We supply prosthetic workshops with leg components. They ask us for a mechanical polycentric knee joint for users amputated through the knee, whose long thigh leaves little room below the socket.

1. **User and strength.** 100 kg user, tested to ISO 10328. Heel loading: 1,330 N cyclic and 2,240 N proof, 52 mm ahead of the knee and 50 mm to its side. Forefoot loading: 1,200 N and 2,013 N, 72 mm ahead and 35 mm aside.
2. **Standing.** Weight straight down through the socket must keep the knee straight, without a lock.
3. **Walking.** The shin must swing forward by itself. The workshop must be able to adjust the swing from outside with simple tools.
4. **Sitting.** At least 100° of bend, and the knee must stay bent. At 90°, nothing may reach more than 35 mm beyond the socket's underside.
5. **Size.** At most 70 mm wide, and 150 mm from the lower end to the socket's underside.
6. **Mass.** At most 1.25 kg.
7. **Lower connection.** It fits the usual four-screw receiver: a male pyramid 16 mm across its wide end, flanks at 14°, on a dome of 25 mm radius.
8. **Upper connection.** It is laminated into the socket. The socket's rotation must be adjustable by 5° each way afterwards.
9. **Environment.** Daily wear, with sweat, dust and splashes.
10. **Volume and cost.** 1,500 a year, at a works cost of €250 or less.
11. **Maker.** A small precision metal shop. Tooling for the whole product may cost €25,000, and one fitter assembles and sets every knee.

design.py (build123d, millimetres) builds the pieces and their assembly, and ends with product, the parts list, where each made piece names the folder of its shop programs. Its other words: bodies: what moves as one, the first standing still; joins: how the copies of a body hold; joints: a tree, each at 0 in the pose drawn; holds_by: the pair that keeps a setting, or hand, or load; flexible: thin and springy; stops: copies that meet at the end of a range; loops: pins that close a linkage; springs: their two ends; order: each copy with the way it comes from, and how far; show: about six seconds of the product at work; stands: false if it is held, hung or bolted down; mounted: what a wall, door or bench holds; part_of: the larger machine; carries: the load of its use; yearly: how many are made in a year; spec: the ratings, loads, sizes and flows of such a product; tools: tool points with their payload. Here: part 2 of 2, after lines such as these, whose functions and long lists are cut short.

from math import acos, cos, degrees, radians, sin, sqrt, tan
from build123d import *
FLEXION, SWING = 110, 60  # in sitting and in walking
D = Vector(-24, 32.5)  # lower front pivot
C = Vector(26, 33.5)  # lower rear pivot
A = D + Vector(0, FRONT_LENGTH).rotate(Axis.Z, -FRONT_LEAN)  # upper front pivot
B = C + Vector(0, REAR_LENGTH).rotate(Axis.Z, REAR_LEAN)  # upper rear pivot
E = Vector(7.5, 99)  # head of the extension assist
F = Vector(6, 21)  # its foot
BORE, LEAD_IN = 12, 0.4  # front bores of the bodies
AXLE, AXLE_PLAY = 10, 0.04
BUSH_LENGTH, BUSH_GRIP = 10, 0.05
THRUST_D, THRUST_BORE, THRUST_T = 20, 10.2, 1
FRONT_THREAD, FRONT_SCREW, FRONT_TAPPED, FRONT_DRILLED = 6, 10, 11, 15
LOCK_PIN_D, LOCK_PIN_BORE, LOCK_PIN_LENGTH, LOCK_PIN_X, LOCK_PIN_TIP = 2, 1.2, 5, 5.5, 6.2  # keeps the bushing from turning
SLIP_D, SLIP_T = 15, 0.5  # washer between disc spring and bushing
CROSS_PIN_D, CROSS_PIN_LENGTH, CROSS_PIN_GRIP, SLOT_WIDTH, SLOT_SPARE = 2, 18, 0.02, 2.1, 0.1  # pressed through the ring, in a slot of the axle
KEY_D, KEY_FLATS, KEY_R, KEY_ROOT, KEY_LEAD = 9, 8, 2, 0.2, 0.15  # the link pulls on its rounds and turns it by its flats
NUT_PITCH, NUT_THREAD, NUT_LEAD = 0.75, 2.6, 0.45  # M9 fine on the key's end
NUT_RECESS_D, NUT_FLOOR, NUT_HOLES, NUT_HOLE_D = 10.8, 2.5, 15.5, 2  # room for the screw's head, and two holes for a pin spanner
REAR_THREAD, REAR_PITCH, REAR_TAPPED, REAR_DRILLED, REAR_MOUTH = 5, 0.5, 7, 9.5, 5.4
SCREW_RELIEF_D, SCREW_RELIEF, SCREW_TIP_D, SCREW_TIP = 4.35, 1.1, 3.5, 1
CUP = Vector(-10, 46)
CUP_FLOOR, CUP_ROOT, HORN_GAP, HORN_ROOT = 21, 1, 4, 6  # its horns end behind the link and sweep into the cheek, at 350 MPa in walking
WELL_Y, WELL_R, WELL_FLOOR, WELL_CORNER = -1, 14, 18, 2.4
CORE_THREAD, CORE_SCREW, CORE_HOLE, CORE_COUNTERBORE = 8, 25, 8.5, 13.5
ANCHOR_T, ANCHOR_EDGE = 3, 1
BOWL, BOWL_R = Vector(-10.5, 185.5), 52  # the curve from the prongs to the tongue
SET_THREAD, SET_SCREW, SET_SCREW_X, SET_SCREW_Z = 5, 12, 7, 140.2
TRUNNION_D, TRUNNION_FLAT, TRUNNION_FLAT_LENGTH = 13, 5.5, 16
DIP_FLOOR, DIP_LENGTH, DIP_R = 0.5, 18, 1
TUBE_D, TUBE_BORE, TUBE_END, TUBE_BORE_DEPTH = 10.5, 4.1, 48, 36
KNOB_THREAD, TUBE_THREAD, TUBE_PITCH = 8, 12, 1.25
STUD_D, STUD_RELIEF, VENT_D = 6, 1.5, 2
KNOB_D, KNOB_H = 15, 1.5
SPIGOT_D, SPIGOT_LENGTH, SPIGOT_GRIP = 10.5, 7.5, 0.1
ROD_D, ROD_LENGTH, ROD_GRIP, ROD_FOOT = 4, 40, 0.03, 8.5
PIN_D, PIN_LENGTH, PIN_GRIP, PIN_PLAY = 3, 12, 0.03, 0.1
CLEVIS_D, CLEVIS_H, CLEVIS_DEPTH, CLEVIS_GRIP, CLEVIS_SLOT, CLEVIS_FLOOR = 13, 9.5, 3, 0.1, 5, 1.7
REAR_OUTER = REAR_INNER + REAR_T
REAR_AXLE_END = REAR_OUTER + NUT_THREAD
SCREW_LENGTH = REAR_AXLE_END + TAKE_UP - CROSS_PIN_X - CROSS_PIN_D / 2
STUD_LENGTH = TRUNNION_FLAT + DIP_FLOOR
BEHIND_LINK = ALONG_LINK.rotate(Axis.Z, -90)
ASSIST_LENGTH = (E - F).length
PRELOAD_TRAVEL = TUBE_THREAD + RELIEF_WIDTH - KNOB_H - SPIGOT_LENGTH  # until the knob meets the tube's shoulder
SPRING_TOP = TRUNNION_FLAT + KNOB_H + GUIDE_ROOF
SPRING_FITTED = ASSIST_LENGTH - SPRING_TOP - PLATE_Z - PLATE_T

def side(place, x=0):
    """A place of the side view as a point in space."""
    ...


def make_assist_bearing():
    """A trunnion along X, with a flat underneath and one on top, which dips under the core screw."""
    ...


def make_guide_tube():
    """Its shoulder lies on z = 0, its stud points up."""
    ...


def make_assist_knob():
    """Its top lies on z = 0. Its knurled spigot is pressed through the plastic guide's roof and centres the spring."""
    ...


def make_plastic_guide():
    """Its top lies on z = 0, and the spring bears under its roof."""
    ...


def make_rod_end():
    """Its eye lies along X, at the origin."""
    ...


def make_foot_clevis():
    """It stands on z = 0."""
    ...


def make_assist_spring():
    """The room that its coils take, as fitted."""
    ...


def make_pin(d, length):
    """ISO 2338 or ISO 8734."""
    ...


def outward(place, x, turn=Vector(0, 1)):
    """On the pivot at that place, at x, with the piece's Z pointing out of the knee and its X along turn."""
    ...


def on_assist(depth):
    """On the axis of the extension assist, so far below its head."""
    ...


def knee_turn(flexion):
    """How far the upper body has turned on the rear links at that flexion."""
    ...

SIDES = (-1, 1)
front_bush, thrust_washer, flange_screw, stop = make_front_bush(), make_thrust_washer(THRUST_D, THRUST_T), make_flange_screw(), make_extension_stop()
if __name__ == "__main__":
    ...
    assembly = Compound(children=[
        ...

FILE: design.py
        *[outward(CUP, way * CUP_FLOOR, BEHIND_LINK) * stop for way in SIDES],  # Extension stop
        on_assist(0) * make_assist_bearing(),  # Assist bearing-1
        on_assist(TRUNNION_FLAT) * make_guide_tube(),  # Guide tube-1
        on_assist(TRUNNION_FLAT) * make_assist_knob(),  # Assist knob-1
        on_assist(TRUNNION_FLAT + KNOB_H) * make_plastic_guide(),  # Plastic guide-1
        on_assist(SPRING_TOP + SPRING_FITTED) * make_assist_spring(),  # Assist spring-1
        on_assist(ASSIST_LENGTH) * make_rod_end(),  # Rod end-1
        on_assist(ASSIST_LENGTH - ROD_FOOT) * make_pin(ROD_D, ROD_LENGTH),  # Guide rod-1
        outward(F, PIN_LENGTH / 2) * Rot(180, 0, 0) * make_pin(PIN_D, PIN_LENGTH),  # Foot pin-1
        Location((0, F.X, WELL_FLOOR - CLEVIS_DEPTH)) * make_foot_clevis(),  # Foot clevis-1
    ])


def copies(piece, *numbers):
    return [f"{piece}-{n}" for n in numbers]


def made(folder, material, finish, **more):
    return {"folder": folder, "material": material, "finish": finish, **more}


def thread(male, d, pitch, start, end):
    return {"male": male, "d": d, "pitch": pitch, "from": [0, 0, start], "to": [0, 0, end]}


def pivot_steps(low):
    """Copies on the left and right of the lower (1, 2) or upper (3, 4) pivots, with the way each comes from."""
    return zip((1, 2) if low else (3, 4), (LEFT, RIGHT))


def put(copy, way, travel):
    return {"put": [copy], "from": way, "travel": travel}


LEFT, RIGHT, ABOVE, BELOW, BEHIND = [-1, 0, 0], [1, 0, 0], [0, 0, 1], [0, 0, -1], [0, 1, 0]
ASSIST_UP, ASSIST_DOWN = list(side((E - F).normalized())), list(side((F - E).normalized()))
BEHIND_REAR_LINK = list(side((B - C).normalized().rotate(Axis.Z, -90)))
USER_KG = 100
HEEL_LOAD, FOREFOOT_LOAD = (1330, 2240, 52, 50), (1200, 2013, 72, 35)  # cyclic and proof newtons, mm ahead of the upper front pivot, mm to the side
SEAT = [0, A.X, BOWL.Y - BOWL_R + ANCHOR_T]  # where the load line crosses the level of the anchor's plate
CAST = "stainless steel 420"
MATT = "#85837e matt stainless steel"
KNEE_RANGE, PRELOAD_RANGE = knee_turn(FLEXION), 360 * PRELOAD_TRAVEL / TUBE_PITCH

# The knee is passive: it has no motor, sensor, board, supply or cable.
product = {
    "name": "Four-bar prosthetic knee for knee disarticulation",
    "yearly": 1500,
    "part_of": "modular leg prosthesis",
    "stands": False,
    "mounted": ["Lower body-1"],
    "pieces": {
        "Lower body": made("lower_body", CAST, MATT),
        "Upper body": made("upper_body", CAST, MATT),
        "Front link": made("front_link", CAST, MATT),
        "Rear link": made("rear_link", "stainless spring steel 301", MATT),
        "Anchor": made("anchor", "stainless steel 304", MATT),
        "Coupling core": made("coupling_core", CAST, MATT),
        "Front axle": made("front_axle", "stainless steel 420", "stainless steel"),
        "Rear axle": made("rear_axle", "stainless steel 420", "stainless steel", threads=[
            *(thread(True, KEY_D, NUT_PITCH, way * REAR_AXLE_END, way * REAR_OUTER) for way in (1, -1)),
            *(thread(False, REAR_THREAD, REAR_PITCH, way * REAR_AXLE_END, way * (REAR_AXLE_END - REAR_TAPPED)) for way in (1, -1))]),
        "Friction ring": made("friction_ring", "stainless steel 303", "blackened steel"),
        "Friction screw": made("friction_screw", "stainless steel 303", "stainless steel", threads=[thread(True, REAR_THREAD, REAR_PITCH, -SCREW_RELIEF, SCREW_TIP - SCREW_LENGTH)]),
        "Slotted bushing": made("slotted_bushing", "acetal (POM)", "black plastic"),
        "Cone nut": made("cone_nut", "stainless steel 303", "blackened steel", threads=[thread(False, KEY_D, NUT_PITCH, 0, NUT_FLOOR)]),
        "Extension stop": made("extension_stop", "PA6-GF30", "#c4c3ba plastic"),
        "Assist bearing": made("assist_bearing", "aluminium 6061-T6", "black anodised", threads=[thread(False, STUD_D, 1, -TRUNNION_FLAT, DIP_FLOOR)]),
        "Guide tube": made("guide_tube", "brass C360", "brass", threads=[  # its stud goes in with thread locker
            thread(True, STUD_D, 1, STUD_LENGTH, STUD_RELIEF), thread(True, KNOB_THREAD, TUBE_PITCH, 0, -TUBE_THREAD)]),
        "Assist knob": made("assist_knob", "aluminium 6061-T6", "black anodised", threads=[thread(False, KNOB_THREAD, TUBE_PITCH, 0, -KNOB_H - SPIGOT_LENGTH)]),
        "Plastic guide": made("plastic_guide", "acetal (POM)", "#c4c3ba plastic"),
        "Assist spring": made("assist_spring", "spring steel", "zinc steel"),
        "Rod end": made("rod_end", "stainless steel 303", "stainless steel"),
        "Foot clevis": made("foot_clevis", "acetal (POM)", "black plastic"),
        "Front bush": {"bought": f"wrapped plain bearing ISO 3547 {AXLE} x {BORE} x {BUSH_LENGTH}, PTFE-lined bronze", "material": "phosphor bronze", "finish": "bronze", "grams": 2.8},
        "Thrust washer": {"bought": f"polymer thrust washer {AXLE} x {THRUST_D} x {THRUST_T}", "material": "acetal (POM)", "finish": "black plastic", "grams": 0.4},
        "Slip washer": {"bought": f"steel-backed PTFE thrust washer {AXLE} x {SLIP_D} x {SLIP_T}", "material": "stainless steel 304", "finish": "stainless steel", "grams": 0.4},  # picked by thickness for the screw's full take-up; its lining runs on the bushing's head
        "Lock pin": {"bought": f"coiled spring pin ISO 8750 {LOCK_PIN_D} x {LOCK_PIN_LENGTH}", "material": "stainless spring steel 301", "finish": "stainless steel", "grams": 0.1},
        "Disc spring": {"bought": "disc spring DIN 2093 C20 (20 x 10.2 x 0.5)", "material": "spring steel", "finish": "blackened steel", "grams": 0.9, "flexible": True},
        "Link screw": {"bought": f"flanged button head screw ISO 7380-2 M{FRONT_THREAD}x{FRONT_SCREW}, black A2, with locking patch", "material": "stainless steel 304", "finish": "blackened steel", "grams": 4,
                       "threads": [thread(True, FRONT_THREAD, 1, 0, -FRONT_SCREW)]},
        "Guide rod": {"bought": f"ISO2338 {ROD_D}x{ROD_LENGTH}", "finish": "stainless steel"},
        "Foot pin": {"bought": f"ISO2338 {PIN_D}x{PIN_LENGTH}", "finish": "stainless steel"},
        "Cross pin": {"bought": f"hardened stainless dowel pin ISO 8734 {CROSS_PIN_D} x {CROSS_PIN_LENGTH}", "material": "stainless steel 420", "finish": "stainless steel", "grams": 0.4},
        "Core screw": {"bought": f"ISO4762 M{CORE_THREAD}x{CORE_SCREW}", "finish": "blackened steel"},  # class 10.9 in black zinc flake, at 35 N m with thread locker
        "Set screw": {"bought": f"ISO4026 M{SET_THREAD}x{SET_SCREW}", "finish": "stainless steel"},
    },
    "bodies": {
        "shin": ["Lower body-1"],
        "rear links": [*copies("Rear link", 1, 2), *copies("Rear axle", 1, 2), *(c for piece in ("Slip washer", "Disc spring", "Friction ring", "Cross pin", "Cone nut", "Friction screw") for c in copies(piece, 1, 2, 3, 4))],
        "thigh": ["Upper body-1", "Anchor-1", "Coupling core-1", "Core screw-1", *copies("Set screw", 1, 2), *(c for piece in ("Front bush", "Slotted bushing", "Lock pin") for c in copies(piece, 3, 4))],
        "front links": [*copies("Front link", 1, 2), *copies("Front axle", 1, 2), *copies("Thrust washer", 1, 2, 3, 4), *copies("Link screw", 1, 2, 3, 4)],
        "assist head": ["Assist bearing-1", "Guide tube-1"],
        "assist knob": ["Assist knob-1", "Plastic guide-1"],
        "assist rod": ["Rod end-1", "Guide rod-1", "Foot pin-1"],
    },
    "joins": [
        *([c, "Lower body-1", "press"] for piece in ("Front bush", "Lock pin", "Extension stop") for c in copies(piece, 1, 2)),
        *([c, "Upper body-1", "press"] for piece in ("Front bush", "Lock pin") for c in copies(piece, 3, 4)),
        *([axle, link, "press"] for axle in copies("Front axle", 1, 2) for link in copies("Front link", 1, 2)),
        *([f"Cross pin-{n}", f"Friction ring-{n}", "press"] for n in (1, 2, 3, 4)),
        ["Foot clevis-1", "Lower body-1", "press"],  # the spring keeps it on its floor
        ["Assist knob-1", "Plastic guide-1", "press"],
        ["Guide rod-1", "Rod end-1", "press"],
        ["Foot pin-1", "Rod end-1", "press"],
    ],
    # One degree of freedom: over 110 degrees of flexion the upper rear pivot turns 142 degrees, and the loops take the others along.
    # The upper front pivot turns 115, the lower rear 35 and the lower front 20, these two reversing; the assist shortens by 13.5 mm.
    # It holds no position: the user's stride is the load that moves it, and the slotted bushings damp the swing
    "joints": [
        {"name": "lower rear pivot", "type": "hinge", "on": "shin", "moves": "rear links", "at": side(C), "axis": RIGHT},
        {"name": "upper rear pivot", "type": "hinge", "on": "rear links", "moves": "thigh", "at": side(B), "axis": LEFT, "range": [0, KNEE_RANGE], "holds_by": "load"},
        {"name": "lower front pivot", "type": "hinge", "on": "shin", "moves": "front links", "at": side(D), "axis": RIGHT},
        {"name": "assist pivot", "type": "hinge", "on": "rear links", "moves": "assist head", "at": side(E), "axis": LEFT},
        {"name": "assist stroke", "type": "slide", "on": "assist head", "moves": "assist rod", "at": on_assist(TUBE_END).position, "axis": ASSIST_UP},
        {"name": "preload", "type": "screw", "on": "assist head", "moves": "assist knob", "at": on_assist(TRUNNION_FLAT).position, "axis": ASSIST_DOWN, "pitch": TUBE_PITCH, "range": [0, PRELOAD_RANGE]},
    ],
    "loops": [
        {"between": ["front links", "thigh"], "at": side(A), "axis": RIGHT},
        {"between": ["assist rod", "shin"], "at": side(F), "axis": RIGHT},
    ],
    "stops": [
        {"joint": "upper rear pivot", "at": 0, "between": ["Front link-1", "Extension stop-1"]},
        {"joint": "upper rear pivot", "at": KNEE_RANGE, "between": ["Anchor-1", "Lower body-1"]},
        {"joint": "preload", "at": 0, "between": ["Assist knob-1", "Assist bearing-1"]},
        {"joint": "preload", "at": PRELOAD_RANGE, "between": ["Assist knob-1", "Guide tube-1"]},
    ],
    "springs": [{"copy": "Assist spring-1", "from": ["assist rod", on_assist(SPRING_TOP + SPRING_FITTED).position], "to": ["assist knob", on_assist(SPRING_TOP).position]}],
    "order": [
        {"put": ["Lower body-1"]},
        *(put(f"{piece}-{n}", way, 15) for piece in ("Front bush", "Slotted bushing", "Extension stop") for n, way in pivot_steps(True)),
        *(put(pin, BEHIND, 10) for pin in copies("Lock pin", 1, 2)),
        put("Rear axle-1", RIGHT, 40),
        *(put(f"{piece}-{n}", way, 10) for piece in ("Slip washer", "Disc spring", "Friction ring") for n, way in pivot_steps(True)),
        *(put(pin, BEHIND_REAR_LINK, 20) for pin in copies("Cross pin", 1, 2)),
        {"group": "rod", "steps": [{"put": ["Rod end-1"]}, put("Guide rod-1", ASSIST_UP, 10), put("Foot clevis-1", BELOW, 12), put("Foot pin-1", RIGHT, 15)]},
        put("@rod", ABOVE, 45),
        put("Assist spring-1", ASSIST_UP, 45),
        {"group": "assist", "steps": [{"put": ["Plastic guide-1"]}, put("Assist knob-1", ASSIST_UP, 10), put("Guide tube-1", ASSIST_DOWN, 40), put("Assist bearing-1", ASSIST_UP, 12)]},
        put("@assist", ASSIST_UP, 45),
        put("Rear link-2", RIGHT, 15),
        put("Cone nut-2", RIGHT, 10),
        {"group": "thigh", "steps": [
            {"put": ["Upper body-1"]},
            *(put(f"{piece}-{n}", way, 15) for piece in ("Front bush", "Slotted bushing") for n, way in pivot_steps(False)),
            put("Anchor-1", ABOVE, 10),
            put("Coupling core-1", ABOVE, 25),
            put("Core screw-1", BELOW, 40),
            *(put(c, BEHIND, 15) for c in copies("Set screw", 1, 2) + copies("Lock pin", 3, 4)),
            put("Rear axle-2", RIGHT, 40),
            *(put(f"{piece}-{n}", way, 10) for piece in ("Slip washer", "Disc spring", "Friction ring") for n, way in pivot_steps(False)),
            *(put(pin, BEHIND_REAR_LINK, 20) for pin in copies("Cross pin", 3, 4)),
        ]},
        put("@thigh", LEFT, 50),
        put("Rear link-1", LEFT, 15),
        *(put(f"Cone nut-{n}", way, 10) for n, way in ((4, RIGHT), (3, LEFT), (1, LEFT))),
        *(put(f"Friction screw-{n}", way, 10) for low in (True, False) for n, way in pivot_steps(low)),
        *(put(axle, RIGHT, 55) for axle in copies("Front axle", 1, 2)),
        *(put(f"Thrust washer-{n}", way, 10) for low in (True, False) for n, way in pivot_steps(low)),
        *(put(f"Front link-{n}", way, 15) for n, way in pivot_steps(True)),
        *(put(f"Link screw-{n}", way, 15) for low in (True, False) for n, way in pivot_steps(low)),
    ],
    "show": [
        {"move": {"upper rear pivot": knee_turn(SWING)}, "seconds": 1},
        {"move": {"upper rear pivot": 0}, "seconds": 1},
        {"move": {"upper rear pivot": KNEE_RANGE}, "seconds": 2},
        {"move": {"upper rear pivot": 0}, "seconds": 2},
    ],
    # The laminated socket, which spreads the user's weight over anchor and core and stiffens the tongue, is left out
    "tools": [{"on": "Anchor-1", "at": SEAT, "payload_kg": USER_KG}],
    "carries": [{"on": ["Coupling core-1"], "newtons": HEEL_LOAD[0]}],
    "spec": {"grams": 1010, "loads": [
        {"on": "Anchor-1", "newtons": proof, "way": BELOW, "at": [aside, A.X - ahead, SEAT[2]]} for _, proof, ahead, aside in (HEEL_LOAD, FOREFOOT_LOAD)
    ]},
}
